**Background**
Dairy and beef farms want fresh mixed feed laid out many times a day without a driver. They need a self-driving barn robot that takes a batch of raw feed from an overhead grab, cuts and mixes it, carries it to the barn, doses it along the feed fence, and pushes lying feed back to the fence on either side.

**Goals**
- Batch: up to 600 kg, 1.8 m³ loose, weighed on board, long-stemmed forage included.
- Clear top opening for the grab: 1.1 m wide, 1.6 m long.
- Travel at 0.25 m/s or more, fully loaded, on dry ramps up to 5%; ground clearance in transit at least 25 mm.
- 30 minutes of feeding out per charge.
- Touching a person or animal, in either direction of travel, stops the robot: it reacts at 250 N or less and never presses with more than 500 N.
- Works cost at most €35,000, at 300 robots a year.

**Constraints**
- At most 1.85 m wide and 2.7 m long; 2.2 m high in transit, 3.1 m while working.
- Empty mass at most 1,500 kg.
- 24 V on-board supply; electrics IP44.
- The dock's plug is an IEC 60309 connector for five pins, 16 A, with its centre 650 mm above the floor. The robot may arrive 60 mm off in any direction.
- Routes are marked by a metal strip, 30 mm wide, set in the barn floor.
- Silage acid, ammonia, dung, wash water and frost, all year.
- The maker is a mid-sized farm machinery firm with machining, sheet metal, welding, painting and assembly. Its regular suppliers cast, forge, mould plastics and rubber, extrude, galvanise, wind springs, cut gears and build electronics.

---

**What the wheels must push**

I estimate 1,360 kg empty, so 1,960 kg loaded. A 5% ramp takes 1,960 × 9.81 × 0.05 = 960 N, and rolling at 3% another 580 N. Two 230 N m gearmotors on 400 mm wheels give 2 × 230 / 0.2 = 2,300 N. That leaves 760 N for pushing feed on the ramp and 1.7 kN on the level. At 14.3 rpm the robot runs at 0.30 m/s. The two drive wheels steer by their difference in speed, and one 1,200 kg caster carries the front. With the weight centred over the tub's floor, 72% of 19.2 kN rests on the drive wheels, about 7 kN each. Each runs on two 30208 taper roller bearings in a housing bolted to a 12 mm side plate.

**A tub longer than it is wide**

A round top with 1.6 m clear would be about 1.67 m over its rim tube. That leaves 180 mm within 1.85 m, both sides together, and bumper, knife drive and dosing housing need about 220 mm outside the tub. So the floor is round, for the mixer, and the top is oval: two half cones whose upper centres stand 540 mm apart, with a flat triangle in each side. It holds 1.97 m³ up to the crease, and its opening is 1.25 × 1.79 m.

**Hiding the mixer's drive**

One vertical auger lifts feed in the middle and lets it fall at the wall. Its gearmotor is 545 mm long. Hung under the tub floor it would end 48 mm above the ground, through the chassis's floor and the pushing gear. It therefore hangs inside the auger's 355.6 mm core, in a 324 mm pedestal.

Lifting the whole batch by one pitch per turn takes 600 × 9.81 × 0.34 / 2π = 320 N m. A 3 kW motor with a 58:1 planetary gearbox gives 1,050 N m at 25 rpm, about three times that, for friction and cutting. The real need must be tested. Two 30212 bearings carry the auger.

The motor sheds 0.7 kW into a closed core, so its fan draws air through a duct under the floor. At 100 m³/h the air warms by about 21 K.

Five serrated knives sit on the flight's rim. A counter knife swings in through the wall to hold long forage against them. Its 2.5 kN actuator gives at least 360 N m, or 1.4 kN at the tip.

**Letting feed out in doses**

A hinged flap lets feed out in a rush and meters poorly. A door that slides up the wall meters better, and the 3.1 m limit allows it: open, it stands at about 2.77 m. The door weighs 32 kg (310 N), and feed pressing on it adds roughly 380 N of friction (1.9 kPa on 0.5 m², friction 0.4). A worm gearmotor on a module 3 rack gives 1,300 N and holds by itself. The sheet is 4 mm stainless, stiff enough to keep the rack in mesh, and a free roller sets the mesh depth. In front of the outlet, a 20 N m paddle roller loosens what comes out.

**A skirt that the floor turns**

A fixed blade drags feed along. A round skirt that touches the floor on one side of the front is turned by the floor and rolls the feed aside, without a motor. It hangs on a tube ring in three grooved wheels.

A lift at each side would need two actuators. Here one actuator swings the carrier about a raked pin, over a cam: level and lifted in the middle, down on the left or the right at the ends. Skirt, carrier and yoke weigh at most 87 kg. Their centre lies about 440 mm from the carrier's hinge and the cam roller 790 mm, so about 0.48 kN rests on the roller. Up the cam's ramp of 49° that takes some 0.65 kN of the actuator's 2.5 kN, before friction. Lifted, the rubber clears the floor by 41 mm; slots let it down 12 mm as it wears.

**Stopping on touch**

At 0.3 m/s the 0.1 s before the brakes close already takes 30 mm. I estimate 127 mm to standstill, loaded, down a 5% ramp. A foam edge would need that much give, so the whole bumper slides back 160 mm on rods. Its springs and friction hold it with about 200 N, and a coded reed switch opens after 6 mm. Two springs of 0.59 N/mm add 190 N over the stroke, so it ends at 390 N.

**Weighing**

Three shear beams share the load on any floor. Rubber mounts keep side force off them, and screws set at 0.5 mm stop overload. Cables cross from chassis to tub in slack loops.

**Current, cables and the dock**

Feeding out takes 221 A: auger 157, wheels 40, roller 22, controls 2. One 100 Ah lithium battery allows 150 A, so there are two in parallel; half an hour uses 111 of 200 Ah. Lead batteries for this duty would weigh about 150 kg instead of 40 and use up most of the 140 kg left under the mass limit. An inverter-charger feeds the auger at 230 V, behind padlockable switches.

A funnel 260 mm wide at the mouth and 104 mm at the throat guides in a plug head as wide as the throat from up to 78 mm off centre. Two inductive sensors 32 mm above the floor read the strip, behind a plastic skid at 29 mm.

**What 300 a year and €35,000 allow**

Press tools for the tub don't pay at this number. Nearly all the structure is laser-cut, bent or rolled S235 and sawn tube, welded in jigs. Chassis and the bumper's steel frame are galvanised, with vent holes in closed tubes; the bumper's tall sensor hoop is aluminium. The tub is painted: stainless for its 200 kg of wall would add roughly €600. Stainless is kept for parts such as the door, roller, dosing housing and funnel. The large red cover and its door are rotationally moulded HDPE, as an injection tool of that size would never be paid back. Gearmotors, actuators, bearings, caster, load cells and most electronics are bought; the control board is our own.

**Assembly and service**

The chassis is built first, with wheels, carrier, battery tray and load cells. The tub is fitted out beside it, lowered on and held by three M12 screws. The auger drive goes in from above, through a 270 mm ring, and comes out the same way once cap and auger are off. Counter knife, hoop and the three skirt segments follow.

**Check against the brief**

- Batch: volume met, 1.97 of 1.8 m³. That frame and drive wheels bear 600 kg isn't shown; their strength must be worked out at 1,960 kg. Mix quality and weighing to be tested.
- Opening: missed for a square-cornered grab of 1.1 × 1.6 m. The oval measures 1.25 × 1.79 m along its axes, but it is 1.1 m wide over only 1.13 m of its length, so such a grab wouldn't pass its rounded ends. It would need a tub 0.47 m longer, and only 0.3 m is left. So I ask the buyer, before tub parts are cut: what outline has the grab, and must it dip below the rim? If it has square corners and must dip, the tub's top has to be laid out anew within 2.7 m; the model doesn't have such a top.
- Speed and ramp: met by calculation, 0.30 m/s and 1.54 of 2.3 kN.
- Ground clearance: 29 mm under the skid with unloaded tyres, 4 mm over the limit; to be tested with 600 kg on board. If it sinks further, skid and sensors must go up.
- Feeding time: met by calculation, 111 of 200 Ah.
- Touch, forward: about 200 N to react and 390 N at full stroke; to be tested.
- Touch, backward: missed. The tub overhangs the rear rail, so a person there meets the rigid tub. The robot reverses at 0.1 m/s, 1.5 m at a time, with a sounder, and stops when thrust rises by 250 N. The force until standstill isn't limited. Before release, the rear needs a sprung bumper that reaches past the tub at every height, switches at 250 N or less and presses with at most 500 N until standstill, within the 0.3 m and 140 kg left. Its force is to be measured loaded, backing down a 5% ramp. The model doesn't have this rear bumper yet.
- Size: met, 1.65 m wide, 2.4 m long, 1.94 m high, 2.77 m with the door open.
- Mass: not shown yet. I estimate 1,360 of 1,500 kg, 7% over my own budget of 1,275 kg, and the rear bumper comes on top; to be weighed with it.
- 24 V supply: met, with 230 V on board for the auger.
- IP44: to be tested on the whole machine. The charge inlet has no lid in the model; it needs one that opens at the dock.
- Dock: 78 mm of catch against 60, sideways and in height, for a head that fills the throat; plugging in to be tested. I ask the buyer: is the plug's head 104 mm wide, and does it take up 60 mm fore and aft? If not, the dock needs such a head. Strip following: to be tested.
- Corrosion: to be tested.
- Frost: open. Lithium iron phosphate cells mustn't be charged below 0 °C, and the model has no battery heater; it needs one that warms them first.
- Cost: not costed; before release it must be added up for 300 a year, against €35,000. Laser-cut weldments, the painted tub, rotational moulding and the single skirt actuator serve it.

design.py (build123d, millimetres) builds the pieces and their assembly, and ends with product, the parts list, where each made piece names the folder of its shop programs. Its other words: bodies: what moves as one, the first standing still; joins: how the copies of a body hold; joints: a tree, each at 0 in the pose drawn; stops: copies that meet at the end of a range; loops: pins that close a linkage; couples: gears, screws, belts and cables; followers: pushed along until they touch; rolls: how it runs on the floor; springs: their two ends; cables: drawn only; order: each copy with the way it comes from, and how far; show: about six seconds of the product at work; along: threaded on before the wire is fixed; carries: the load of its use; yearly: how many are made in a year; spec: the ratings, loads, sizes and flows of such a product; drives: what moves each axis; tools: tool points with their payload. Part 1 of 6:

FILE: design.py
"""Mixing and feeding robot for cattle. The origin lies on the floor under the auger; it drives toward -y, and feed leaves on its left, +x."""
import functools
import math

from build123d import *


UP = (Align.CENTER, Align.CENTER, Align.MIN)
DOWN = (Align.CENTER, Align.CENTER, Align.MAX)
FLIP = Rot(180, 0, 0)
CLEAR = {3: 3.4, 4: 4.5, 5: 5.5, 6: 6.6, 8: 9, 10: 11, 12: 13.5, 16: 17.5, 20: 22}  # clearance holes, ISO 273 medium
PILOT = 4  # for tapping screws ST4.8 in sheet


def sin(angle):
    return math.sin(math.radians(angle))


def cos(angle):
    return math.cos(math.radians(angle))


def tan(angle):
    return math.tan(math.radians(angle))


def polar(radius, angle, z=0):
    return Vector(radius * cos(angle), radius * sin(angle), z)


def facing(point, normal, x=None):
    """A place whose z points along normal."""
    return Plane(origin=point, z_dir=normal, x_dir=x).location


def spaced(first, last, count):
    return [first + (last - first) * i / (count - 1) for i in range(count)]


def circle_of(radius, count, start=0, z=0):
    return [Pos(polar(radius, start + 360 * i / count, z)) for i in range(count)]


def bore(places, d, depth=15):
    """Holes in the piece that is being built, reaching depth to both sides of each place."""
    with Locations(*places):
        Hole(d / 2, depth)


def flat_plate(t, outline, corner=0, holes=(), plane=Plane.XY):
    """A plate on an outline (x, y), with holes (x, y, d)."""
    with BuildPart() as plate:
        with BuildSketch(plane) as blank:
            add(Face(Wire.make_polygon(outline)))
            if corner:
                fillet(blank.vertices(), corner)
            for x, y, d in holes:
                with Locations((x, y)):
                    Circle(d / 2, mode=Mode.SUBTRACT)
        extrude(amount=t, dir=plane.z_dir)
    return plate.part


def flat_disc(d, t, hole, *rings):
    """A round plate with a middle hole and rings of holes (places, diameter)."""
    with BuildPart() as disc:
        Cylinder(d / 2, t, align=UP)
        Hole(hole / 2)
        for places, size in rings:
            bore(places, size, 60)
    return disc.part


def oblong(x0, y0, x1, y1):
    return [(x0, y0), (x1, y0), (x1, y1), (x0, y1)]


def turned(profile):
    """A round piece from its half section (radius, z)."""
    with BuildPart() as piece:
        with BuildSketch(Plane.XZ):
            add(Face(Wire.make_polygon(profile)))
        revolve(axis=Axis.Z)
    return piece.part


def stepped(*steps, hole=0):
    """A bought round part from its steps (diameter, from z, to z)."""
    return turned([(hole / 2, steps[0][1]), *dict.fromkeys((d / 2, z) for d, *ends in steps for z in ends), (hole / 2, steps[-1][2])])


def box_section(w, h, wall, corner=None):
    """corner: the outer radius, if it isn't two walls."""
    corner = corner or 2 * wall
    with BuildSketch() as section:
        RectangleRounded(w, h, corner)
        if corner > wall:
            RectangleRounded(w - 2 * wall, h - 2 * wall, corner - wall, mode=Mode.SUBTRACT)
        else:
            Rectangle(w - 2 * wall, h - 2 * wall, mode=Mode.SUBTRACT)
    return section.sketch


def box_tube(w, h, wall, length, start=(0, 0), end=(0, 0), corner=None):
    """Box tube along x from 0 to length, w along y; start and end: the mitre and the bevel of each saw cut."""
    section = box_section(w, h, wall, corner)
    with BuildPart() as tube:
        with BuildSketch(Plane.YZ.offset(-w - h)):
            add(section)
        extrude(amount=length + 2 * (w + h))
        split(bisect_by=Plane((0, 0, 0), z_dir=(1, -tan(start[0]), -tan(start[1]))))
        split(bisect_by=Plane((length, 0, 0), z_dir=(-1, tan(end[0]), tan(end[1]))))
    return tube.part


def round_tube(d, wall, length):
    with BuildPart() as tube:
        Cylinder(d / 2, length, align=UP)
        Hole(d / 2 - wall)
    return tube.part


def folded(t, radius, behind, *panels, shallow=None):
    """Bent sheet. Each panel is a flat outline in space on one skin, and shares an edge with an earlier one; the metal of the first lies toward the point behind. shallow: the radius of bends under 10 degrees."""
    panels = [[Vector(p) for p in panel] for panel in panels]
    normal = lambda ps: sum((a.cross(b) for a, b in zip(ps, ps[1:] + ps[:1])), Vector()).normalized()
    sides = lambda ps: [(k, ps[k], ps[(k + 1) % len(ps)]) for k in range(len(ps))]
    if normal(panels[0]).dot(Vector(behind) - panels[0][0]) > 0:
        panels[0].reverse()

    def shared(j):
        for i in range(j):
            for k, a, b in sides(panels[i]):
                way = (b - a).normalized()
                for m, c, d in sides(panels[j]):
                    if max((p - a).cross(way).length for p in (c, d)) < 0.01 and 0 < ((c + d) / 2 - a).dot(way) < (b - a).length:
                        return i, k, m, way, (d - c).dot(way) > 0

    bends = []
    for j in range(1, len(panels)):
        if shared(j)[4]:
            panels[j].reverse()
        bends.append((j, *shared(j)[:4]))
    normals, solids = [normal(ps) for ps in panels], []
    turns = [(normals[i].get_angle(normals[j]), 1 if normals[i].cross(normals[j]).dot(way) > 0 else -1) for j, i, _, _, way in bends]
    turns = [(angle, convex, shallow if shallow and angle < 10 else radius) for angle, convex in turns]
    for (j, i, k, m, way), (angle, convex, radius) in zip(bends, turns):
        setback = (radius + t * (convex > 0)) * tan(angle / 2)
        for ps, first, inward in ((panels[i], k, normals[i].cross(way)), (panels[j], m, way.cross(normals[j]))):
            for corner, neighbour in ((first, first - 1), ((first + 1) % len(ps), (first + 2) % len(ps))):
                edge = ps[neighbour] - ps[corner]
                ps[corner] += edge * (setback / edge.dot(inward))
    for (j, i, k, m, way), (angle, convex, radius) in zip(bends, turns):
        a, b, c, d = *sides(panels[i])[k][1:], *sides(panels[j])[m][1:]
        a, b = a + way * max(0, (d - a).dot(way)), a + way * min((b - a).length, (c - a).dot(way))
        root = Face(Wire.make_polygon([a, b, b - normals[i] * t, a - normals[i] * t]))
        solids.append(Solid.revolve(root, angle, Axis(a - normals[i] * (radius + t if convex > 0 else -radius), way * convex)))
    with BuildPart() as sheet:
        for ps, n in zip(panels, normals):
            extrude(Face(Wire.make_polygon(ps)), amount=t, dir=-n)
        add(solids)
    return sheet.part


def channel(t, radius, path, length):
    """Bent sheet of one section: path (x, y) is the skin, with the metal on its left, and it runs along z from 0."""
    (x0, y0), (x1, y1) = path[:2]
    return folded(t, radius, (x0 - y1 + y0, y0 + x1 - x0, 0), *([(*a, 0), (*b, 0), (*b, length), (*a, length)] for a, b in zip(path, path[1:])))


def ring_sector(profile, angle):
    """A rolled strip: its section (radius, z), turned through angle about z, centred on +x."""
    with BuildPart() as sector:
        with BuildSketch(Plane.XZ.rotated((0, 0, -angle / 2))):
            add(Face(Wire.make_polygon(profile)))
        revolve(axis=Axis.Z, revolution_arc=angle)
    return sector.part


def slanted(r, z, lean, length, t):
    """Section of a conical sheet that rises from (r, z), leaning inward; the metal lies outside."""
    top = (r - length * sin(lean), z + length * cos(lean))
    return [(r, z), (r + t * cos(lean), z + t * sin(lean)), (top[0] + t * cos(lean), top[1] + t * sin(lean)), top]


# Standard and bought parts, modelled simply
HEX = {6: (10, 4, 5.2), 8: (13, 5.3, 6.8), 10: (16, 6.4, 8.4), 12: (18, 7.5, 10.8), 16: (24, 10, 14.8), 20: (30, 12.5, 18)}  # across flats, head, nut
BUTTON = {5: (9.5, 2.75, 3), 6: (10.5, 3.3, 4), 8: (14, 4.4, 5)}  # head diameter and height, key
WELD_NUT, RIVET_HEAD, STUD_COLLAR = {5: (9, 4.2), 8: (14, 6.5)}, 1, 0.8  # DIN 928: side, height
EARTH_LUG, POLE_LUG = (6.4, 12, 1, 6.7, 26.5), (8.4, 20, 3, 14, 44)  # hole, ring, thickness, barrel, reach
CAP = {3: (5.5, 2.5), 5: (8.5, 4), 6: (10, 5), 8: (13, 6), 10: (16, 8), 12: (18, 10)}  # head diameter, key


def hexagon(flats, z0, z1, hole=0):
    with BuildPart() as prism:
        with BuildSketch(Plane.XY.offset(z0)):
            RegularPolygon(flats / 2, 6, major_radius=False)
            if hole:
                Circle(hole / 2, mode=Mode.SUBTRACT)
        extrude(amount=z1 - z0)
    return prism.part


def united(*solids, less=()):
    with BuildPart() as whole:
        for solid in solids:
            add(solid)
        for solid in less:
            add(solid, mode=Mode.SUBTRACT)
    return whole.part


def block(x, y, z, corner=0):
    """A box between pairs of x, y and z, with round upright corners."""
    return flat_plate(z[1] - z[0], oblong(x[0], y[0], x[1], y[1]), corner, plane=Plane.XY.offset(z[0]))


@functools.cache
def make_screw(standard, d, length):
    shank = [(0, -length), (d / 2 - 0.6, -length), (d / 2, 0.6 - length)]
    if standard == "ISO4017":
        return united(turned([*shank, (d / 2, 0), (0, 0)]), hexagon(HEX[d][0], 0, HEX[d][1]))
    if standard == "ISO4762":
        return united(turned([*shank, (d / 2, 0), (CAP[d][0] / 2, 0), (CAP[d][0] / 2, d), (0, d)]), less=[hexagon(CAP[d][1], d / 2, d)])
    if standard == "ISO10642":
        return united(turned([*shank, (d / 2, -0.62 * d), (1.12 * d, 0), (0, 0)]), less=[hexagon(d * 2 / 3, -d / 3, 0)])
    if standard == "ISO4026":
        return united(turned([*shank, (d / 2, 0), (0, 0)]), less=[hexagon(d / 2, -d / 2, 0)])
    if standard == "TAPPING":
        return turned([(0, -length), (0.5, -length), (d / 2, 0.8 * d - length), (d / 2, 0), (0.95 * d, 0), (0.95 * d, 0.48 * d), (0.64 * d, 0.83 * d), (0, 0.83 * d)])
    head, high, key = BUTTON[d]
    with BuildPart() as screw:
        with BuildSketch(Plane.XZ):
            with BuildLine():
                Polyline((0.2 * head, high), (0, high), *shank, (d / 2, 0), (head / 2, 0))
                ThreePointArc((head / 2, 0), (0.4 * head, 0.62 * high), (0.2 * head, high))
            make_face()
        revolve(axis=Axis.Z)
        add(hexagon(key, high * 0.35, high), mode=Mode.SUBTRACT)
    return screw.part


@functools.cache
def make_nut(d, nylon=True):
    flats, _, high = HEX[d]
    return united(hexagon(flats, 0, high, d), *[stepped((0.9 * flats, high, high + 0.3 * d), hole=d)] * nylon)


def make_washer(bore_d, outside, t):
    return stepped((outside, 0, t), hole=bore_d)


def make_bush(d, outside, length, flange, flange_t):
    """Sintered bronze, ISO 2795, r7 outside; the flange stands on z = 0."""
    return stepped((outside + 0.06, flange_t - length, 0), (flange, 0, flange_t), hole=d + 0.04)


def make_unit_housing():
    with BuildPart() as housing:
        with BuildSketch():
            Circle(34)
            with Locations((-UNIT_BOLTS / 2, 0), (UNIT_BOLTS / 2, 0)):
                Circle(15.5)
            make_hull()
        extrude(amount=UNIT_FLANGE)
        Cone(33, 30, 25, align=UP)
        bore([Pos()], 33.8, 30)
        bore([Pos(side * UNIT_BOLTS / 2, 0) for side in (-1, 1)], 16, 30)
    return housing.part


def make_unit_ring():
    ring = stepped((33.7, 1.7, UNIT_HEIGHT), hole=SHAFT_D)
    with BuildPart() as inner:
        add(ring)
        bore([facing((0, -SHAFT_D / 2 - 2, UNIT_GRUB), (0, -1, 0))], 6, 5)
    return inner.part


def make_gear_case(size, deep, motor, sleeve, holes, recess=0):
    """A right-angle gearmotor: the gearbox stands on z = 0 round the output's axis, and the motor, with its brake or encoder (diameter, length), points to +x."""
    ends = [size[0] / 2 - 1 + sum(length for _, length in motor[:k]) for k in range(len(motor) + 1)]
    can = facing((0, 0, deep / 2), (1, 0, 0)) * stepped(*((d, a, b) for (d, _), a, b in zip(motor, ends, ends[1:])))
    with BuildPart() as case:
        add(block((-size[0] / 2, size[0] / 2), (-size[1] / 2, size[1] / 2), (0, deep), 10))
        add(can)
        bore([Pos()], sleeve + 0.1, 2 * deep)
        bore([Pos(0, 0, deep / 2)], sleeve + 16.1, 15.05)
        for place, d, depth in holes:
            bore([place], d, depth)
        if recess:
            bore([Pos()], *recess)
    return case.part


def make_gear_sleeve(outside, span, middle, d, key):
    """The hollow output shaft, with the seat of its gear wheel at middle."""
    return with_keyway(stepped((outside, span[0], middle - 15), (outside + 16, middle - 15, middle + 15), (outside, middle + 15, span[1]), hole=d + 0.02), d, key)


# Screw actuator, 24 V, 2500 N, stroke 100: the rear pin is the origin and stands along z, the rod points to +x
ACTUATOR_CLOSED, ACTUATOR_EYE, ACTUATOR_SLOT, ACTUATOR_ROD = 270, 28, 8.4, 25


def actuator_eye(way):
    half = ACTUATOR_EYE / 2
    eye = flat_plate(ACTUATOR_EYE, oblong(-way * 12, -ACTUATOR_ROD / 2, way * 30, ACTUATOR_ROD / 2), 5, [(0, 0, 10.2)], Plane.XY.offset(-half))
    return united(eye, less=[block(sorted((-way * 20, way * 22)), (-20, 20), (-ACTUATOR_SLOT / 2, ACTUATOR_SLOT / 2))])


def make_actuator_case():
    along = lambda y: facing((0, y, 0), (1, 0, 0))
    return united(actuator_eye(1), block((28, 73), (-25, 73), (-26, 26), 8), along(0) * stepped((38, 70, 238)), along(46) * stepped((46, 70, 165)), less=[along(0) * stepped((ACTUATOR_ROD + 0.1, 75, 240))])


def make_actuator_rod():
    """About its front pin."""
    return united(actuator_eye(-1), facing((0, 0, 0), (1, 0, 0)) * stepped((ACTUATOR_ROD, 77 - ACTUATOR_CLOSED, -28)))


def make_barrel_sensor(d, length):
    """Its collar bears on z = 0, its face looks toward -z."""
    return united(stepped((d, -length, 0), (d * 0.8, 0, 34)), hexagon(d + 6, 0, 5))


def make_thin_nut(d, flats, high):
    return hexagon(flats, 0, high, d)


def make_weld_nut(d):
    side, high = WELD_NUT[d]
    return flat_plate(high, oblong(-side / 2, -side / 2, side / 2, side / 2), 0, [(0, 0, d)])


def make_rivet_nut():
    """M5, set in a 7 mm hole; its head stands on z = 0."""
    return united(stepped((7, -14.5, 0), (10, 0, RIVET_HEAD), hole=5), less=[stepped((5.6, -9, RIVET_HEAD))])


def make_spring_pin(d, length):
    """ISO 8752."""
    return united(stepped((d, -length, 0), hole=0.6 * d), less=[block((-0.06 * d, 0.06 * d), (-d, 0), (-length, 0))])


def make_shoulder_screw(grip):
    """ISO 7379, shoulder 16 f9, M12."""
    return united(stepped((12, -grip - 18, -grip), (15.98, -grip, 0), (24, 0, 11)), less=[hexagon(8, 5, 11)])


def make_lug(hole, ring, t, barrel, reach):
    """A crimped ring lug on z = 0, whose barrel ends at x = reach."""
    neck = block((0, 0.6 * reach), (-0.4 * barrel, 0.4 * barrel), (0, t))
    return united(stepped((ring, 0, t)), neck, facing((0, 0, barrel / 2), (1, 0, 0)) * stepped((barrel, 0.5 * reach, reach)), less=[stepped((hole, 0, t))])


def lug_mouth(place, lug, far=0):
    return (place * Pos(lug[4] + far, 0, lug[3] / 2)).position


def make_earth_stud():
    return stepped((13, 0, STUD_COLLAR), (6, STUD_COLLAR, 10))


def make_edge_trim(d, t):
    """A U-section round a hole d in a plate that lies under z = 0."""
    r, web, lip = d / 2, 2, 1.5
    return turned([(r - web, lip), (r + 6, lip), (r + 6, 0), (r, 0), (r, -t), (r + 6, -t), (r + 6, -t - lip), (r - web, -t - lip)])


def make_module(w, h, deep):
    """An electronic unit on z = 0, with a fixing ear at each end of y."""
    feet = flat_plate(3, oblong(-12, -h / 2 - 18, 12, h / 2 + 18), 4, [(0, side * (h / 2 + 9), CLEAR[5]) for side in (-1, 1)])
    return united(block((-w / 2, w / 2), (-h / 2, h / 2), (0, deep), 5), feet)


def module_screws(place, h):
    return [place * Pos(0, side * (h / 2 + 9), 3) for side in (-1, 1)]


# Tub: a round floor that opens to an oval top, of two leaning half cones and two flat gussets
FLOOR_Z, FLOOR_T, FLOOR_R = 605, 12, 644
WALL_T, WALL_Z, WALL_R = 5, 606.5, 634
CREASE_Z, CREASE_R, STRETCH = 1755, 711, 270
BAND_T, BAND_W, BAND_LEAN, LIFT_HOLE_R, SIDE_HOLE_Y = 3, 156, 24, 55, 200
RIM_D, RIM_WALL = 33.7, 2.6
RIM_R = CREASE_R - (BAND_W + RIM_D / 2) * sin(BAND_LEAN) + BAND_T / 2 * cos(BAND_LEAN)
RIM_Z = CREASE_Z + (BAND_W + RIM_D / 2) * cos(BAND_LEAN) + BAND_T / 2 * sin(BAND_LEAN)
FOOT_R, FOOT_T, FOOT_H, FOOT_ANGLE, FOOT_START = 634, 3, 50, 100, 275
UNDER_FLOOR = FLOOR_Z - FLOOR_T
OUTLET_ANGLE, OUTLET_W, SILL_R, SILL_W = 303, 410, 685, 450
COUNTER_Z, COUNTER_T, COUNTER_SLOT = 815, 8, (20, 350)  # the counter knife's level, thickness and slot


def ruling(angle):
    """Foot and head of a straight line on the inside of the wall."""
    return polar(WALL_R, angle, WALL_Z), polar(CREASE_R, angle, CREASE_Z) + (0, STRETCH if 0 < angle < 180 else -STRETCH, 0)


def wall_normal(angle):
    foot, head = ruling(angle)
    return polar(1, angle + 90).cross(head - foot).normalized()


def outside_tub(point):
    """How far a point lies outside the wall or the band, measured level."""
    if point.Z > CREASE_Z:
        stretch, radius = STRETCH, CREASE_R - (point.Z - CREASE_Z) * tan(BAND_LEAN) + BAND_T / cos(BAND_LEAN)
        return math.hypot(point.X, max(abs(point.Y) - stretch, 0)) - radius
    share = (point.Z - WALL_Z) / (CREASE_Z - WALL_Z)
    reach = Vector(point.X, max(abs(point.Y) - STRETCH * share, 0))
    lean = (CREASE_R - WALL_R + STRETCH * reach.normalized().Y) / (CREASE_Z - WALL_Z)
    return reach.length - WALL_R - (CREASE_R - WALL_R) * share - WALL_T * math.hypot(1, lean)


def onto_tub(point, way, gap=0):
    """Where a point that moves along way comes within gap of the tub."""
    point, way = Vector(point), Vector(way).normalized()
    for _ in range(60):
        point += way * (outside_tub(point) - gap)
    return point


# The outlet's own axes: x across the door, y into the tub, z the way the door slides
OUTLET = Plane(ruling(OUTLET_ANGLE)[0] + wall_normal(OUTLET_ANGLE) * WALL_T,
               x_dir=(ruling(OUTLET_ANGLE)[1] - ruling(OUTLET_ANGLE)[0]).cross(wall_normal(OUTLET_ANGLE)), z_dir=ruling(OUTLET_ANGLE)[1] - ruling(OUTLET_ANGLE)[0])
AT_OUTLET = OUTLET.location


def level(x, y, height):
    """The outlet's z at which (x, y) lies at that height above the ground."""
    return (height - OUTLET.origin.Z - x * OUTLET.x_dir.Z - y * OUTLET.y_dir.Z) / OUTLET.z_dir.Z


def edge_lug(t, plane, ys, tip, holes):
    """A lug in plane that is welded by its edge to the tub: it runs from x = tip toward -x, between the two ys."""
    root = lambda y: max(plane.to_local_coords(onto_tub(plane.from_local_coords((tip, y, z)), -plane.x_dir, 0.02)).X for z in (0, t))
    return flat_plate(t, [(tip, ys[0]), (tip, ys[1]), *((root(y), y) for y in spaced(ys[1], ys[0], 3))], 0, holes, plane)


def wall_screws(side):
    """A row of three inside the wall, beside the top of the outlet."""
    below_crease = lambda foot, head: head + (foot - head).normalized() * 50
    return [facing(below_crease(*ruling(a)) - wall_normal(a) * 0.03, -wall_normal(a)) for a in (OUTLET_ANGLE + side * turn for turn in spaced(23, 33, 3))]


TUB_SCREWS = [*wall_screws(-1), *wall_screws(1)]


def half_cone(start, side=0):
    """Half of the wall from the angle start; side -1 or 1 keeps what lies on that side of the outlet."""
    on_floor = lambda a, foot, head: foot + (head - foot) * ((FLOOR_Z + 0.02 - WALL_T * wall_normal(a).Z - WALL_Z) / (CREASE_Z - WALL_Z))
    angles = [start + a for a in (1e-7, 90, 180 - 1e-7)]
    arcs = [Edge.make_three_point_arc(*(on_floor(a, *ruling(a)) for a in angles)), Edge.make_three_point_arc(*(ruling(a)[1] for a in angles))]
    skin = Face.make_surface_from_curves(*arcs)
    if side:
        skin = skin.split(Plane(OUTLET.origin + OUTLET.x_dir * side * OUTLET_W / 2, z_dir=OUTLET.x_dir * side)).face()
    with BuildPart() as wall:
        thicken(skin, amount=WALL_T, normal_override=wall_normal(start + 90))
        if side:
            bore(wall_screws(side), CLEAR[8])
    return wall.part


def make_rear_wall():
    wall, level_z = half_cone(0), JAW_ZS[1] - JAW_GAP / 2
    stations = [onto_tub((800, y, level_z), (-1, 0, 0), -WALL_T / 2) for y in spaced(*COUNTER_SLOT, 3)]
    normals = [wall_normal(math.degrees(math.atan2(p.Y, p.X))) for p in stations]
    with BuildPart() as rear:
        add(wall)
        for station, normal in zip(stations, normals):  # the slot for the counter knife runs level and square to the sheet; its edges stand back behind both jaws
            with BuildSketch(Plane(station, x_dir=normal, z_dir=normal.cross(Vector(0, 0, 1)))):
                Rectangle(80, COUNTER_T + 8)
        loft(mode=Mode.SUBTRACT)
    return rear.part


def make_right_wall():
    return half_cone(180, -1)


def make_left_wall():
    return half_cone(180, 1)


SIDE_LEAN = math.degrees(math.atan2(CREASE_R - WALL_R, CREASE_Z - WALL_Z))
GUSSET_L, GUSSET_TIP = math.hypot(CREASE_R - WALL_R, CREASE_Z - WALL_Z), 10
GUSSETS = [Rot(0, 0, turn) * facing((WALL_R, 0, WALL_Z), (cos(SIDE_LEAN), 0, -sin(SIDE_LEAN)), (0, 1, 0)) for turn in (0, 180)]


def make_wall_gusset():
    tip = STRETCH * GUSSET_TIP / GUSSET_L
    return flat_plate(WALL_T, [(-tip, GUSSET_TIP), (tip, GUSSET_TIP), (STRETCH, GUSSET_L), (-STRETCH, GUSSET_L)])


BAND_SECTION = slanted(CREASE_R, CREASE_Z, BAND_LEAN, BAND_W, BAND_T)
BAND_NORMAL = Vector(cos(BAND_LEAN), 0, sin(BAND_LEAN))
BAND_SIDES = [facing((CREASE_R, 0, CREASE_Z), BAND_NORMAL, (0, 1, 0)),
              facing((-CREASE_R - BAND_T * BAND_NORMAL.X, 0, CREASE_Z + BAND_T * BAND_NORMAL.Z), (BAND_NORMAL.X, 0, -BAND_NORMAL.Z), (0, 1, 0))]
SIDE_BAND_HOLES = [(y, 100) for y in (-75, 155)]
FRONT_BAND_HOLES = [Rot(0, 0, turn) * BAND_SIDES[0] * Pos(0, up, BAND_T) for turn, up in ((-68, 118), (-15, 77))]
REAR_BAND_HOLES = [Rot(0, 0, turn) * BAND_SIDES[0] * Pos(0, 95, BAND_T) for turn in (-55, -45, -10, 10)]
AT_FRONT_BAND, AT_REAR_BAND = Pos(0, -STRETCH) * Rot(0, 0, -90), Pos(0, STRETCH) * Rot(0, 0, 90)
BAND_SCREWS = [*(BAND_SIDES[0] * Pos(y, up, BAND_T) for y, up in SIDE_BAND_HOLES), *(BAND_SIDES[1] * Pos(y, up) * FLIP for y, up in SIDE_BAND_HOLES), *(AT_FRONT_BAND * hole for hole in FRONT_BAND_HOLES),
               *(AT_REAR_BAND * hole for hole in REAR_BAND_HOLES)]
FOOT_RINGS = [Rot(0, 0, FOOT_START + FOOT_ANGLE * (i + 0.5)) * Pos(0, 0, UNDER_FLOOR) for i in range(3)]
FOOT_HOLES = [facing(polar(FOOT_R, a, -FOOT_H / 2), polar(1, a), (0, 0, 1)) for a in (-20, 20)]
FOOT_SCREWS = [ring * hole for ring in FOOT_RINGS for hole in FOOT_HOLES]


def make_rear_band():
    band = ring_sector(BAND_SECTION, 180)
    with BuildPart() as rear:
        add(band)
        bore(REAR_BAND_HOLES, CLEAR[8])
    return rear.part


def make_front_band():
    band = ring_sector(BAND_SECTION, 180)
    with BuildPart() as front:
        add(band)
        bore([facing((BAND_SECTION[3][0], 0, BAND_SECTION[3][1]), BAND_NORMAL)], 2 * LIFT_HOLE_R)  # a sling goes round the rim here
        bore(FRONT_BAND_HOLES, CLEAR[8])
    return front.part


def make_side_band():
    return flat_plate(BAND_T, oblong(-STRETCH, 0, STRETCH, BAND_W), holes=[(SIDE_HOLE_Y, BAND_W, 2 * LIFT_HOLE_R), *((y, up, CLEAR[8]) for y, up in SIDE_BAND_HOLES)])


def make_rim_tube():
    with BuildPart() as rim:
        with BuildLine():
            Line((RIM_R, 0), (RIM_R, STRETCH))
            CenterArc((0, STRETCH), RIM_R, 0, 180)
            Line((-RIM_R, STRETCH), (-RIM_R, 0))
        with BuildSketch(Plane.XZ), Locations((RIM_R, 0)):
            Circle(RIM_D / 2)
            Circle(RIM_D / 2 - RIM_WALL, mode=Mode.SUBTRACT)
        sweep()
    return rim.part


def make_foot_ring():
    strip = ring_sector(oblong(FOOT_R - FOOT_T, -FOOT_H, FOOT_R, 0), FOOT_ANGLE)
    with BuildPart() as ring:
        add(strip)
        bore(FOOT_HOLES, CLEAR[8])
    return ring.part


# Weighing. The floor stands on three shear beams, each through a rubber mount that keeps side force and end moment off it. A ring under the floor
# leads the tub onto each mount and limits its sway, and a screw under each live end is the overload stop
DECK_Z, DECK_T, DECK_R, PAD_T = 480, 10, 585, 20
CELL_SIDE, CELL_SPAN, CELL_BOLTS = 38, (-152, 19), (-133, -95)
CELLS = [Pos(x, y, DECK_Z + PAD_T) * Rot(0, 0, turn) for x, y, turn in ((0, -520, -90), (-346, 330, 90), (346, 330, 90))]
MOUNT_D, MOUNT_H, MOUNT_STUD, MOUNT_TAP, MOUNT_SWAY = 80, UNDER_FLOOR - DECK_Z - PAD_T - CELL_SIDE, 20, 16, 3
CELL_BOSS_D, CELL_BOSS_H, OVERLOAD_GAP = 100, 48, 0.5
CELL_SCREWS = [cell * Pos(x, 0, CELL_SIDE) for cell in CELLS for x in CELL_BOLTS]
FLOOR_SCREWS = [Pos(cell.position.X, cell.position.Y, FLOOR_Z) for cell in CELLS]
PEDESTAL_D, PEDESTAL_WALL, PEDESTAL_TOP, PEDESTAL_PLATE_T = 324, 6, 1210, 20
PEDESTAL_RING_T, PEDESTAL_BORE = 16, 270  # the auger's drive lifts out through the ring
PEDESTAL_RING_Z, PEDESTAL_SCREWS = PEDESTAL_TOP - PEDESTAL_PLATE_T - PEDESTAL_RING_T, circle_of(147, 8, 22.5)
# The auger motor's fan draws fresh air from under the tub's rear edge, through a duct and a collar that seals on its cowl. The air runs up the fins, down the pedestal's wall and out through
# two windows in the floor: 100 m3/h carry 0.7 kW away, and leave 21 K warmer
FAN_COWL_Z, FAN_COLLAR, COWL_SEAL = 645, (180, 3), (6, 1.5)  # diameter and wall; the height of the seal's bulb, and its squeeze
COLLAR_TOP, AIR_WINDOW, WINDOW_ARC = FAN_COWL_Z - COWL_SEAL[0] + COWL_SEAL[1], (104, PEDESTAL_D / 2 - PEDESTAL_WALL - 5), (-84, 18)  # the left window's radii and angles
DUCT_T, DUCT_HALF, DUCT_H, DUCT_Y = 2, 94, 45, (-96, 590)
CHUTE_T, CHUTE_L, CHUTE_FALL, MAGNET_XS = 3, 95, 38, (-150, -50, 50, 150)
AT_SILL = Rot(0, 0, OUTLET_ANGLE + 90) * Pos(0, -SILL_R, UNDER_FLOOR)
CHUTE_MAGNETS = [AT_SILL * Rot(CHUTE_FALL, 0, 0) * Pos(x, -55) for x in MAGNET_XS]


def make_tub_floor():
    with BuildPart() as floor:
        with BuildSketch(Plane.XY.offset(UNDER_FLOOR)):
            Circle(FLOOR_R)
            with Locations(Rot(0, 0, OUTLET_ANGLE) * Pos(SILL_R - 100, 0)):
                RectangleRounded(200, SILL_W, 10)
            Circle(FAN_COLLAR[0] / 2 - FAN_COLLAR[1] - 2, mode=Mode.SUBTRACT)
            for start, end in (WINDOW_ARC, [180 - a for a in WINDOW_ARC[::-1]]):
                half = (AIR_WINDOW[1] - AIR_WINDOW[0]) / 2
                ends = math.degrees(half / (AIR_WINDOW[0] + half))
                SlotArc(CenterArc((0, 0), AIR_WINDOW[0] + half, start + ends, end - start - 2 * ends, mode=Mode.PRIVATE), 2 * half, mode=Mode.SUBTRACT)
        extrude(amount=FLOOR_T)
        with Locations(*FLOOR_SCREWS):
            CounterSinkHole(CLEAR[12] / 2, 13.5, counter_sink_angle=90)
    return floor.part


CELL_BOSS = [(MOUNT_D / 2 + MOUNT_SWAY + 3, 0), (CELL_BOSS_D / 2, 0), (CELL_BOSS_D / 2, CELL_BOSS_H), (MOUNT_D / 2 + MOUNT_SWAY, CELL_BOSS_H), (MOUNT_D / 2 + MOUNT_SWAY, 3)]


def make_cell_boss():
    return turned(CELL_BOSS)


def make_load_mount():
    return united(stepped((12, -MOUNT_STUD, 0), (30, 0, 8), (MOUNT_D, 8, 13), (MOUNT_D - 6, 13, MOUNT_H - 5), (MOUNT_D, MOUNT_H - 5, MOUNT_H)), less=[stepped((12, MOUNT_H - MOUNT_TAP, MOUNT_H))])


def make_cell_pad():
    return flat_plate(PAD_T, oblong(CELL_BOLTS[0] - 28, -30, CELL_BOLTS[1] + 28, 30), 6, [(x, 0, 16) for x in CELL_BOLTS])


def make_load_cell():
    with BuildPart() as cell:
        with Locations((sum(CELL_SPAN) / 2, 0)):
            Box(CELL_SPAN[1] - CELL_SPAN[0], CELL_SIDE, CELL_SIDE, align=UP)
        with Locations(*[facing((-45, side * CELL_SIDE / 2, CELL_SIDE / 2), (0, side, 0)) for side in (-1, 1)]):
            Hole(14, 4)  # the sealed gauge pockets
        bore([Pos(x, 0) for x in CELL_BOLTS], CLEAR[16], 50)
        bore([Pos()], 12, 50)
    return cell.part


def make_pedestal():
    return round_tube(PEDESTAL_D, PEDESTAL_WALL, PEDESTAL_RING_Z - FLOOR_Z)


def make_pedestal_ring():
    return flat_disc(PEDESTAL_D - PEDESTAL_WALL, PEDESTAL_RING_T, PEDESTAL_BORE, (PEDESTAL_SCREWS, 10))


def make_fan_collar():
    return round_tube(*FAN_COLLAR, COLLAR_TOP - FLOOR_Z)


def make_cowl_seal():
    """A U-section with a bulb, on the collar's edge z = 0; its jaws close to less than the collar's wall."""
    outer, inner, high, grip = FAN_COLLAR[0] / 2, FAN_COLLAR[0] / 2 - FAN_COLLAR[1], COWL_SEAL[0], 0.4
    return turned([(inner - 2, -9), (inner + grip, -9), (inner, 0), (outer, 0), (outer - grip, -9), (outer + 2, -9), (outer + 2, high - 2), (outer, high), (inner, high), (inner - 2, high - 2)])


def make_air_duct():
    """A channel under the floor, shut at the front."""
    (front, back), low, relief = DUCT_Y, UNDER_FLOOR - DUCT_H, 2 * DUCT_T + 0.5
    return folded(DUCT_T, DUCT_T, (0, 0, UNDER_FLOOR), [(x, y, low) for x, y in oblong(-DUCT_HALF, front, DUCT_HALF, back)], [(x, front, z) for x, z in oblong(relief - DUCT_HALF, low, DUCT_HALF - relief, UNDER_FLOOR)],
                  *([(side * DUCT_HALF, y, z) for y, z in oblong(front + relief, low, back, UNDER_FLOOR)] for side in (-1, 1)))


def make_chute():
    half, lip = SILL_W / 2 - 15, Vector(0, -CHUTE_L * cos(CHUTE_FALL), -CHUTE_L * sin(CHUTE_FALL))
    sheet = folded(CHUTE_T, CHUTE_T, (0, 0, -50), [(-half, 0, 0), (half, 0, 0), (half, 35, 0), (-half, 35, 0)], [(-half, 0, 0), (half, 0, 0), lip + (half, 0, 0), lip - (half, 0, 0)])
    with BuildPart() as chute:
        add(sheet)
        bore([AT_SILL.inverse() * place for place in CHUTE_MAGNETS], CLEAR[6])
    return chute.part


def make_pot_magnet():
    return stepped((60, -15, 0), hole=6)


# Slide door: five facets that follow the wall, with a flange and a guide lip at each side; drawn shut, in the outlet's axes
DOOR_T, DOOR_BEND, DOOR_TOP, DOOR_STROKE, DOOR_GAP = 4, 6, 1900, 905, 4  # the sheet's stiffness keeps the rack in mesh
FACET_W, FACET_TURN, LIP_Y, LIP_X, DOOR_EYE = 86, 7, -12, 234, (13, 35)  # the lifting hole: diameter, below the top
DOOR_EDGE = FACET_W * (0.5 + cos(FACET_TURN) + cos(2 * FACET_TURN))
DOOR_HALF = [(FACET_W / 2, -DOOR_GAP), (FACET_W * (0.5 + cos(FACET_TURN)), FACET_W * sin(FACET_TURN) - DOOR_GAP),
             (DOOR_EDGE, FACET_W * (sin(FACET_TURN) + sin(2 * FACET_TURN)) - DOOR_GAP), (DOOR_EDGE, LIP_Y), (LIP_X, LIP_Y)]
DOOR_FACE, DOOR_FOOT = -DOOR_GAP - DOOR_T, FLOOR_Z + 0.3 * DOOR_T
AT_DOOR = AT_OUTLET * Pos(0, 0, DOOR_STROKE)
MODULE, PINION_TEETH, RACK_TEETH, BACKLASH = 3, 22, 110, 0.3
RACK_W, RACK_DEEP, RACK_Z, RACK_BACK = 20, 36, 60, DOOR_FACE - 2
RACK_L, PITCH_LINE = RACK_TEETH * math.pi * MODULE, RACK_BACK - RACK_DEEP + MODULE
RACK_HOLE_Y, RACK_HOLES, BLOCK_HOLES = RACK_BACK - 13, spaced(RACK_Z + 45, RACK_Z + 45 + 11 * 86, 12), (1150, 1290)
BLOCK_Z, RIB_T, RIB_H, NOSE_Z, NOSE_Y = (1100, 1345), 10, 28, (20, 45), -72


def make_slide_door():
    path = [(-x, y) for x, y in DOOR_HALF[::-1]] + DOOR_HALF
    panels = [[(x, y, level(x, y, z)) for (x, y), z in ((a, DOOR_FOOT), (b, DOOR_FOOT), (b, DOOR_TOP), (a, DOOR_TOP))] for a, b in zip(path, path[1:])]
    sheet = folded(DOOR_T, DOOR_BEND, (0, -100, 0), *panels[4::-1], *panels[5:], shallow=60)
    with BuildPart() as door:
        add(sheet)
        bore([facing((0, DOOR_FACE, level(0, DOOR_FACE, DOOR_TOP) - DOOR_EYE[1]), (0, 1, 0))], DOOR_EYE[0])
    return door.part


def make_rack():
    """Along z, with its teeth toward -y and its pitch line on y = 0."""
    pitch, flank = math.pi * MODULE, tan(20)
    gap = lambda y: pitch / 4 + BACKLASH / 2 - y * flank
    with BuildPart() as rack:
        with Locations((0, RACK_DEEP / 2 - MODULE, 0)):
            Box(RACK_W, RACK_DEEP, RACK_L, align=UP)
        with BuildSketch(Plane.YZ), Locations(*[(0, (i + 0.5) * pitch) for i in range(RACK_TEETH)]):
            Polygon(*[(y, side * gap(y)) for y, side in ((-MODULE, -1), (1.25 * MODULE, -1), (1.25 * MODULE, 1), (-MODULE, 1))], align=None)
        extrude(amount=RACK_W, both=True, mode=Mode.SUBTRACT)
        bore([facing((0, RACK_HOLE_Y - PITCH_LINE, z - RACK_Z), (1, 0, 0)) for z in RACK_HOLES], CLEAR[6])
    return rack.part


def make_rack_rib():
    """Welded on edge along the door; its nose meets the tie rod when the door is open."""
    edge = DOOR_FACE - RIB_H
    outline = [(DOOR_FACE, NOSE_Z[0]), (DOOR_FACE, BLOCK_Z[1] - 10), (edge, BLOCK_Z[1] - 10), (edge, NOSE_Z[1]), (NOSE_Y, NOSE_Z[1]), (NOSE_Y, NOSE_Z[0])]
    return flat_plate(RIB_T, outline, 3, [(RACK_HOLE_Y, z, 6) for z in (*RACK_HOLES, *BLOCK_HOLES)], Plane.YZ.offset(RACK_W / 2))


def make_end_block():
    return flat_plate(RACK_W, oblong(RACK_BACK - RACK_DEEP - 4, BLOCK_Z[0], RACK_BACK, BLOCK_Z[1]), 4, [(RACK_HOLE_Y, z, CLEAR[6]) for z in BLOCK_HOLES], Plane.YZ.offset(-RACK_W / 2))


# Outlet cheeks, door drive and dosing roller, in the outlet's axes
CHEEK_X, CHEEK_T, CHEEK_LOW, CHEEK_TOP, SHAFT_D, SHAFT_SLOT = 245, 12, 612, 1270, 25, 32
LIP_PLAY, SIDE_PLAY = 0.8, 2.5
GUIDE_X, GUIDE_Y, GUIDE_Z, GUIDE_SCREW_Y = DOOR_EDGE + SIDE_PLAY, (-27, 26), (70, 1260), 9
GUIDE_SCREW_ZS = spaced(GUIDE_Z[0] + 55, GUIDE_Z[1] - 55, 4)
GUIDE_SLOT, GUIDE_SLEEVE, GUIDE_WASHER, GUIDE_INSERT = (23, 12.5), (12, CHEEK_T + 1), (24, 2), (12, 15)  # the top screw clamps a guide; the others, on sleeves in slots, let it grow by 5 either way
INSERT_PILOT = 10.8  # the inserts cut their own M12 x 1.5 in the plastic
PINION_Y, PINION_Z = PITCH_LINE - MODULE * PINION_TEETH / 2, DOOR_STROKE + RACK_Z + 9.5 * math.pi * MODULE
PINION_W, PINION_HUB, PINION_SCREW_Z = 24, (44, 16), -20
TIE_Y, TIE_D = -66, 25
TIE_Z = NOSE_Z[1] + DOOR_STROKE + TIE_D / 2
ROLLER_Y, ROLLER_Z, ROLLER_TUBE, ROLLER_L, ROLLER_R, DISC_T, PADDLE_T = -178, 290, (114.3, 3.6), 440, 100, 6, 5
UNIT_BOLTS, UNIT_FLANGE, UNIT_HEIGHT, UNIT_GRUB = 99, 14, 35.8, 30.8  # UCFL205
GEAR_BOLTS, GEAR_DEEP, GEAR_TAP, GEAR_SLEEVE = oblong(-38, -38, 38, 38), 80, 16, 40
TORQUE_T, TORQUE_REACH, TORQUE_BUSH, GEAR_SPACER = 8, 105, (10, 25, 20), 28  # each gearmotor rides on its shaft, and an arm on a rubber bush takes its torque
GEAR_OUT = GEAR_SPACER + (TORQUE_BUSH[2] + TORQUE_T) / 2
DOOR_MOTOR, ROLLER_MOTOR = ((76, 135), (56, 30)), ((79, 185),)
CHEEK_OUT = CHEEK_X + CHEEK_T
DOOR_SHAFT, ROLLER_SHAFT = ((start, CHEEK_OUT + GEAR_OUT + GEAR_DEEP - 4) for start in (3 - CHEEK_X, -CHEEK_OUT - 47))
# The shafts' own axes: z across the outlet toward the left, x down the slide, y into the tub
AT_PINION, AT_ROLLER = (AT_OUTLET * facing((0, y, z), (1, 0, 0), (0, 0, -1)) for y, z in ((PINION_Y, PINION_Z), (ROLLER_Y, ROLLER_Z)))
BEARING_UNITS = [AT_PINION * Pos(0, 0, -CHEEK_X), AT_PINION * Pos(0, 0, CHEEK_X) * FLIP, AT_ROLLER * Pos(0, 0, -CHEEK_OUT) * FLIP, AT_ROLLER * Pos(0, 0, CHEEK_OUT)]
UNIT_WASHERS = [unit * Pos(side * UNIT_BOLTS / 2, 0, UNIT_FLANGE) for unit in BEARING_UNITS for side in (-1, 1)]
UNIT_RINGS = [unit * Rot(0, 0, turn) for unit, turn in zip(BEARING_UNITS, (0, 180, 180, 0))]
UNIT_GRUBS = [ring * facing((0, -SHAFT_D / 2 - 6, UNIT_GRUB), (0, -1, 0)) for ring in UNIT_RINGS]
OUTLET_SLEEVES = [shaft * Pos(0, 0, CHEEK_OUT + GEAR_OUT) for shaft in (AT_PINION, AT_ROLLER)]
DOOR_GEAR, ROLLER_GEAR = OUTLET_GEARS = [OUTLET_SLEEVES[0], OUTLET_SLEEVES[1] * Rot(0, 0, 180)]
TORQUE_FEET = [gear * Pos(-TORQUE_REACH, 0, -GEAR_OUT) for gear in OUTLET_GEARS]
GUIDES = [AT_OUTLET * Pos(0, 0, GUIDE_Z[0]), AT_OUTLET * Pos(0, 0, GUIDE_Z[1]) * Rot(0, 180, 0)]
GUIDE_SCREWS = [AT_OUTLET * facing((side * CHEEK_OUT, GUIDE_SCREW_Y, z), (side, 0, 0)) for side in (1, -1) for z in GUIDE_SCREW_ZS]
GUIDE_SLEEVES = [place * Pos(0, 0, -CHEEK_T) for k, place in enumerate(GUIDE_SCREWS, 1) if k % len(GUIDE_SCREW_ZS)]
GUIDE_WASHERS = [place * Pos(0, 0, GUIDE_SLEEVE[1]) for place in GUIDE_SLEEVES]
GUIDE_HEADS = [place * Pos(0, 0, GUIDE_SLEEVE[1] - CHEEK_T + GUIDE_WASHER[1]) if k % len(GUIDE_SCREW_ZS) else place for k, place in enumerate(GUIDE_SCREWS, 1)]
TIE_SCREWS = [AT_OUTLET * facing((side * CHEEK_OUT, TIE_Y, TIE_Z), (side, 0, 0)) for side in (1, -1)]
RACK_SCREWS = [AT_DOOR * facing((-RACK_W / 2, RACK_HOLE_Y, z), (-1, 0, 0)) for z in (*RACK_HOLES, *BLOCK_HOLES)]
PARK_SWITCH = AT_ROLLER * facing((-100, 0, ROLLER_SHAFT[0] - 2), (-1, 0, 0), (0, 0, 1))
PARK_ARM_T, PARK_REACH, PARK_PIN, PARK_PIN_R, PARK_PIN_DEEP = 5, 65, (4, 16), 8.5, 12  # the switch sees only the arm's edge, so that passes close to its face
SHAFT_KEY, PINION_KEY = (8, 7, 4, 50), (8, 7, 4, 32)  # DIN 6885: width, height, depth in the shaft, length
PINION_KEY_Z = -PINION_HUB[1] / 2

def outlet_cheek(side):
    """One of the two plates on the tub that carry the guides, the door drive and the roller; side 1 is the left."""
    x = side * CHEEK_X
    back = [OUTLET.to_local_coords(onto_tub(OUTLET.from_local_coords((x, 0, level(x, 44, z))), OUTLET.y_dir, 0.15)) for z in spaced(CHEEK_LOW, CREASE_Z - 8, 4)]
    front, brow = ROLLER_Y - 65, PINION_Y - 52
    outline = [*((p.Y, p.Z) for p in back), (back[-1].Y, CHEEK_TOP), (-35, CHEEK_TOP), (brow, PINION_Z + 80), (brow, PINION_Z - 100), (-60, PINION_Z - 180),
               (-60, ROLLER_Z + 240), (front, ROLLER_Z + 120), (front, ROLLER_Z - 80), (-110, level(x, -110, CHEEK_LOW))]
    shafts = ((PINION_Y, PINION_Z), (ROLLER_Y, ROLLER_Z))
    holes = [(GUIDE_SCREW_Y, GUIDE_SCREW_ZS[-1], CLEAR[8]), *((y, z + end * UNIT_BOLTS / 2, 12) for y, z in shafts for end in (-1, 1))]
    holes += [(y, z + way * TORQUE_REACH, 10) for (y, z), way in zip(shafts, (1, -1)) if side > 0]
    plane = Plane.YZ.offset(min(x, side * CHEEK_OUT))
    plate = flat_plate(CHEEK_T, outline, 0, holes, plane)
    with BuildPart() as cheek:
        add(plate)
        with BuildSketch(plane):
            with Locations(*[(y - 100, z) for y, z in shafts[side < 0:]]):
                SlotCenterToCenter(200, SHAFT_SLOT)
            with Locations(*[(GUIDE_SCREW_Y, z) for z in GUIDE_SCREW_ZS[:-1]]):
                SlotOverall(*GUIDE_SLOT, rotation=90)
        extrude(amount=CHEEK_T, mode=Mode.SUBTRACT)
        with Locations(facing((side * CHEEK_OUT, TIE_Y, TIE_Z), (side, 0, 0))):
            CounterSinkHole(CLEAR[8] / 2, 9, counter_sink_angle=90)
    return cheek.part


def make_left_cheek():
    return outlet_cheek(1)


def make_right_cheek():
    return outlet_cheek(-1)


GUIDE_SECTION = [(GUIDE_X, GUIDE_Y[0]), (CHEEK_X, GUIDE_Y[0]), (CHEEK_X, GUIDE_Y[1]), (GUIDE_X, GUIDE_Y[1]), (GUIDE_X, LIP_Y + DOOR_BEND), (GUIDE_X + DOOR_BEND, LIP_Y + LIP_PLAY),
                 (LIP_X + SIDE_PLAY, LIP_Y + LIP_PLAY), (LIP_X + SIDE_PLAY, LIP_Y - DOOR_T - LIP_PLAY), (GUIDE_X, LIP_Y - DOOR_T - LIP_PLAY)]


def make_door_guide():
    profile = flat_plate(GUIDE_Z[1] - GUIDE_Z[0], GUIDE_SECTION)
    with BuildPart() as guide:
        add(profile)
        bore([facing((CHEEK_X, GUIDE_SCREW_Y, z - GUIDE_Z[0]), (1, 0, 0)) for z in GUIDE_SCREW_ZS], INSERT_PILOT, 40)
    return guide.part


def make_guide_insert():
    return stepped((GUIDE_INSERT[0], -GUIDE_INSERT[1], 0), hole=8)


def tapped_end(z, way, d, depth):
    """Half section of a tapped hole in a shaft's end at z, from the drill's point to the mouth."""
    return [(0, z - way * (depth + d * 0.3)), (d / 2, z - way * depth), (d / 2, z)]


def make_tie_rod():
    return turned([*tapped_end(-CHEEK_X, -1, 8, 24), (TIE_D / 2, -CHEEK_X), (TIE_D / 2, CHEEK_X), *tapped_end(CHEEK_X, 1, 8, 24)[::-1]])


def keyway(d, key, z):
    """The floor of a keyway, on the +y side of a shaft."""
    return Plane((0, d / 2 - key[2], z), x_dir=(0, 0, 1), z_dir=(0, 1, 0))


def keyed(shaft, *seats):
    """A shaft with keyways (diameter, key, z)."""
    with BuildPart() as milled:
        add(shaft)
        for d, key, z in seats:
            with BuildSketch(keyway(d, key, z)):
                SlotOverall(key[3], key[0])
            extrude(amount=key[1], mode=Mode.SUBTRACT)
    return milled.part


def make_key(key):
    with BuildPart() as parallel:
        with BuildSketch():
            SlotOverall(key[3], key[0])
        extrude(amount=key[1])
    return parallel.part


def key_groove(d, key):
    """The keyway of a hub on a shaft d, as an outline."""
    return oblong(-key[0] / 2 - 0.01, 0, key[0] / 2 + 0.01, d / 2 + key[1] - key[2] + 0.3)


def with_keyway(hub, d, key):
    groove = flat_plate(600, key_groove(d, key), plane=Plane.XY.offset(-300))
    with BuildPart() as broached:
        add(hub)
        add(groove, mode=Mode.SUBTRACT)
    return broached.part


def shaft_profile(span, tapped=False):
    (a, b), r = span, SHAFT_D / 2
    return [*(tapped_end(a, -1, 8, 24) if tapped else [(0, a)]), (r - 1, a), (r, a + 1), (r, b - 1), (r - 1, b), (0, b)]


DOOR_KEYS, ROLLER_KEYS = [(SHAFT_D, SHAFT_KEY, DOOR_SHAFT[1] - 36), (SHAFT_D, PINION_KEY, PINION_KEY_Z)], [(SHAFT_D, SHAFT_KEY, ROLLER_SHAFT[1] - 36)]


def make_door_shaft():
    return keyed(turned(shaft_profile(DOOR_SHAFT)), *DOOR_KEYS)


def make_roller_shaft():
    return united(keyed(turned(shaft_profile(ROLLER_SHAFT, tapped=True)), *ROLLER_KEYS), less=[Pos(0, PARK_PIN_R, ROLLER_SHAFT[0]) * turned([*tapped_end(0, -1, PARK_PIN[0], PARK_PIN_DEEP), (0, 0)])])


PINION_BORE = SHAFT_D + 0.02
PINION_BLANK = [(PINION_BORE / 2, -PINION_W / 2 - PINION_HUB[1]), (PINION_HUB[0] / 2, -PINION_W / 2 - PINION_HUB[1]), (PINION_HUB[0] / 2, -PINION_W / 2),
                (MODULE * (PINION_TEETH / 2 + 1), -PINION_W / 2), (MODULE * (PINION_TEETH / 2 + 1), PINION_W / 2), (PINION_BORE / 2 + 0.5, PINION_W / 2), (PINION_BORE / 2, PINION_W / 2 - 0.5)]
PINION_GRUB = facing((0, -SHAFT_D / 2 - 10, PINION_SCREW_Z), (0, -1, 0))


def make_pinion():
    pitch_r, blank = MODULE * PINION_TEETH / 2, with_keyway(turned(PINION_BLANK), SHAFT_D, PINION_KEY)
    base_r, involute = pitch_r * cos(20), lambda a: math.degrees(math.tan(a) - a)
    half_gap = lambda r: 90 / PINION_TEETH + math.degrees(BACKLASH / 2 / pitch_r) - involute(math.radians(20)) + involute(math.acos(min(base_r / r, 1)))
    with BuildSketch() as gap:
        with BuildLine():
            flanks = [Spline(*[polar(r, side * half_gap(r)) for r in spaced(base_r, pitch_r + MODULE + 0.5, 6)]) for side in (-1, 1)]
            Polyline(flanks[0] @ 0, *[polar(pitch_r - 1.25 * MODULE, side * half_gap(base_r) * 0.85) for side in (-1, 1)], flanks[1] @ 0)
            Line(flanks[0] @ 1, flanks[1] @ 1)
        make_face()
    with BuildPart() as pinion:
        add(blank)
        with BuildSketch(), PolarLocations(0, PINION_TEETH, start_angle=90 + 180 / PINION_TEETH):
            add(gap.sketch)
        extrude(amount=PINION_W / 2, both=True, mode=Mode.SUBTRACT)
        bore([PINION_GRUB], 6, 12)
    return pinion.part


# A free roller beside the pinion runs on the edge of the rack's rib: the bearings are set up to it, and it keeps the teeth from bottoming however the feed presses on the door
MESH_R, MESH_BORE, MESH_Z = DOOR_FACE - RIB_H - PINION_Y - 0.02, SHAFT_D + 0.2, (PINION_W / 2 + 0.2, PINION_W / 2 + 1, PINION_W / 2 + 13)
MESH_ROLLER = [(MESH_BORE / 2, MESH_Z[0]), (18, MESH_Z[0]), (18, MESH_Z[1]), (MESH_R, MESH_Z[1]), (MESH_R, MESH_Z[2]), (MESH_BORE / 2, MESH_Z[2])]
COLLAR, AT_COLLAR = (40, 16), AT_PINION * Pos(0, 0, MESH_Z[2] + 0.2)  # DIN 705
COLLAR_GRUB = facing((0, -SHAFT_D / 2 - 8, COLLAR[1] / 2), (0, -1, 0))


def make_mesh_roller():
    return turned(MESH_ROLLER)


def make_shaft_collar():
    return united(make_washer(SHAFT_D + 0.02, *COLLAR), less=[COLLAR_GRUB * stepped((8, -12, 2))])


def make_outlet_gear_case(motor):
    return make_gear_case((120, 100), GEAR_DEEP, motor, GEAR_SLEEVE, [(Pos(x, y), 8, GEAR_TAP) for x, y in GEAR_BOLTS])


def make_torque_arm():
    outline = [(50, -50), (50, 50), (-50, 50), (-TORQUE_REACH - 22, 18), (-TORQUE_REACH - 22, -18), (-50, -50)]
    return flat_plate(TORQUE_T, outline, 10, [(0, 0, 50), (-TORQUE_REACH, 0, TORQUE_BUSH[1] + 0.02), *((x, y, CLEAR[8]) for x, y in GEAR_BOLTS)], Plane.XY.offset(-TORQUE_T))


def make_torque_bush():
    """Rubber between two steel tubes, the outer one shorter and oversize."""
    d, outside, length = TORQUE_BUSH
    return stepped((d + 5, 0, 1.5), (outside + 0.07, 1.5, length - 1.5), (d + 5, length - 1.5, length), hole=d + 0.1)


def make_roller_tube():
    return round_tube(*ROLLER_TUBE, ROLLER_L)


def make_roller_disc():
    return stepped((ROLLER_TUBE[0] - 4, 0, DISC_T), hole=SHAFT_D + 0.3)


def make_paddle():
    """Toothed, and welded on edge along the tube; it lies in the xz plane."""
    root, step = ROLLER_TUBE[0] / 2, (ROLLER_L - 20) / 7
    teeth = [(r, 10 - ROLLER_L / 2 + step * (i + share)) for i in range(7) for r, share in ((root + 16, 0), (ROLLER_R, 0.35), (ROLLER_R, 0.65))]
    return flat_plate(PADDLE_T, [(root, 10 - ROLLER_L / 2), *teeth, (root + 16, ROLLER_L / 2 - 10), (root, ROLLER_L / 2 - 10)], plane=Plane.XZ.offset(-PADDLE_T / 2))


def make_park_arm():
    return flat_plate(PARK_ARM_T, oblong(-PARK_REACH, -15, 15, 15), 4, [(0, 0, CLEAR[8]), (0, PARK_PIN_R, PARK_PIN[0])])


def make_park_bracket():
    """Stands on the right cheek; drawn about the switch."""
    reach = -ROLLER_SHAFT[0] + 2 - CHEEK_OUT
    return flat_plate(5, oblong(-20, -20, reach, 20), 0, [(0, 0, 18.3)], Plane.XY.offset(-5))


# Dosing housing: stainless sheet under a roof that falls to the front left
SKIN, HOUSING_LOW, SIDE_X = 2, 705, 860
PARTITION_TURN, PARTITION_START, PARTITION_L = 28, Vector(50, -997), 320
FRONT_TURN, JAMB_W, FRONT_W, CHAMFER_TURN = 22.5, 58, 329, 46
PARTITION_WAY, FRONT_WAY = polar(1, -PARTITION_TURN), polar(1, FRONT_TURN)
PARTITION_NORMAL, FRONT_NORMAL = polar(1, -90 - PARTITION_TURN), polar(1, FRONT_TURN - 90)
PROW = PARTITION_START + PARTITION_WAY * PARTITION_L
HINGE_LINE = PROW + FRONT_WAY * JAMB_W
FRONT_END = HINGE_LINE + FRONT_WAY * FRONT_W
SHOULDER = FRONT_END + polar((SIDE_X + SKIN + 0.2 - FRONT_END.X) / cos(CHAMFER_TURN), CHAMFER_TURN)
ROOF_Z, ROOF_FALL, ROOF_BORE, ROOF_SPAN = 1796, Vector(0.14, -0.29, 1), 662, (275, 349)
SIDE_TOP_Y, SIDE_HEEL, BACK_LOW = -520, (-115, 645), 905
GRILLE = dict(columns=6, rows=10, w=17, h=49, across=39, down=58, start=30, top=1571)
STEP_Z, STEP_GAP, STEP_W, REBATE = 1500, 8, 122, 10  # under its step the door is narrower, and passes the bumper's post
HINGE_ZS, HINGE_PIN_D, LATCH_Z, LUG_HOLE, LUG_T = (810, 1683), 6, 1555, 32, 8
BEACON_AT, ANTENNA_AT = (326, -1082), (250, -1058)
IO_BOX, PORT_XS, PORT_Z, PORT_L = (110, 80, 40), (-40, -18, 18, 40), 26, 14  # with eight M12 sockets


def on_roof(point, below=0):
    x, y = tuple(point)[:2]
    return Vector(x, y, ROOF_Z - ROOF_FALL.X * (x - FRONT_END.X) - ROOF_FALL.Y * (y - FRONT_END.Y) - below)


def at_height(point, z):
    return Vector(*tuple(point)[:2], z)


UNDER_ROOF = SKIN * ROOF_FALL.length
ROOF = Plane(on_roof(FRONT_END), z_dir=ROOF_FALL, x_dir=(1, 0, -ROOF_FALL.X))
SIDE_TOP, ROOF_FLANGE = on_roof((SIDE_X, SIDE_TOP_Y), UNDER_ROOF), 26
ROOF_SCREWS = [facing(on_roof(p), ROOF_FALL) for p in (*(PARTITION_START + PARTITION_WAY * x - PARTITION_NORMAL * 16 for x in (35, 105)), (SIDE_X - 16, -760), (SIDE_X - 16, -580))]
BACK = Plane(SIDE_TOP, x_dir=(-0.86, 0.51, 0), z_dir=Vector(-0.86, 0.51, 0).cross(SIDE_TOP - Vector(SIDE_X, *SIDE_HEEL)))  # the housing's rear wall, seen from behind
BACK_EDGE = [onto_tub(SIDE_TOP + BACK.y_dir * ((z - SIDE_TOP.Z) / BACK.y_dir.Z), BACK.x_dir, 4) for z in (SIDE_TOP.Z - 12, *spaced(CREASE_Z, BACK_LOW, 5))]
BACK_LUGS = [Plane(onto_tub(SIDE_TOP + BACK.y_dir * ((z - SIDE_TOP.Z) / BACK.y_dir.Z) - BACK.z_dir * (SKIN + LUG_T), BACK.x_dir, 3.5), x_dir=-BACK.x_dir, z_dir=BACK.z_dir).location for z in (1650, 1050, 1832)]
BAND_LUG_HOLES = [(72, y) for y in (-40, 40)]
LUG_HOLES = [*(lug * Pos(LUG_HOLE, 0) for lug in BACK_LUGS[:2]), *(BACK_LUGS[2] * Pos(at) for at in BAND_LUG_HOLES)]
PARTITION = Plane(PARTITION_START, x_dir=PARTITION_WAY, z_dir=PARTITION_NORMAL)  # x along it, y up
PARTITION_SCREWS = [(200, 870), (120, 980), (30, 1595)]  # two in the nose plate, one in a lug on the tub
HOUSING_BOX = PARTITION.location * Pos(121, 1460, -SKIN) * Rot(0, 180, 0)
LID_SCREWS, STAY_SCREW = [(-766, 750), (-766, 1490), (-530, 1745), (-175, 705)], (-766, 1215)
LID_EDGE = [(-788, 1525), (-520, 1815), (SIDE_HEEL[0] - 18, SIDE_HEEL[1] + 20), (-788, HOUSING_LOW + 14)]
HANDLE_AT, HANDLE_SPAN, HANDLE_TURN = (-430, 1310), 140, -36


def make_io_box():
    sockets = [facing((x, end * IO_BOX[1] / 2, PORT_Z), (0, end, 0)) * stepped((14, 0, PORT_L)) for x in PORT_XS for end in (-1, 1)]
    return united(make_module(*IO_BOX), *sockets)
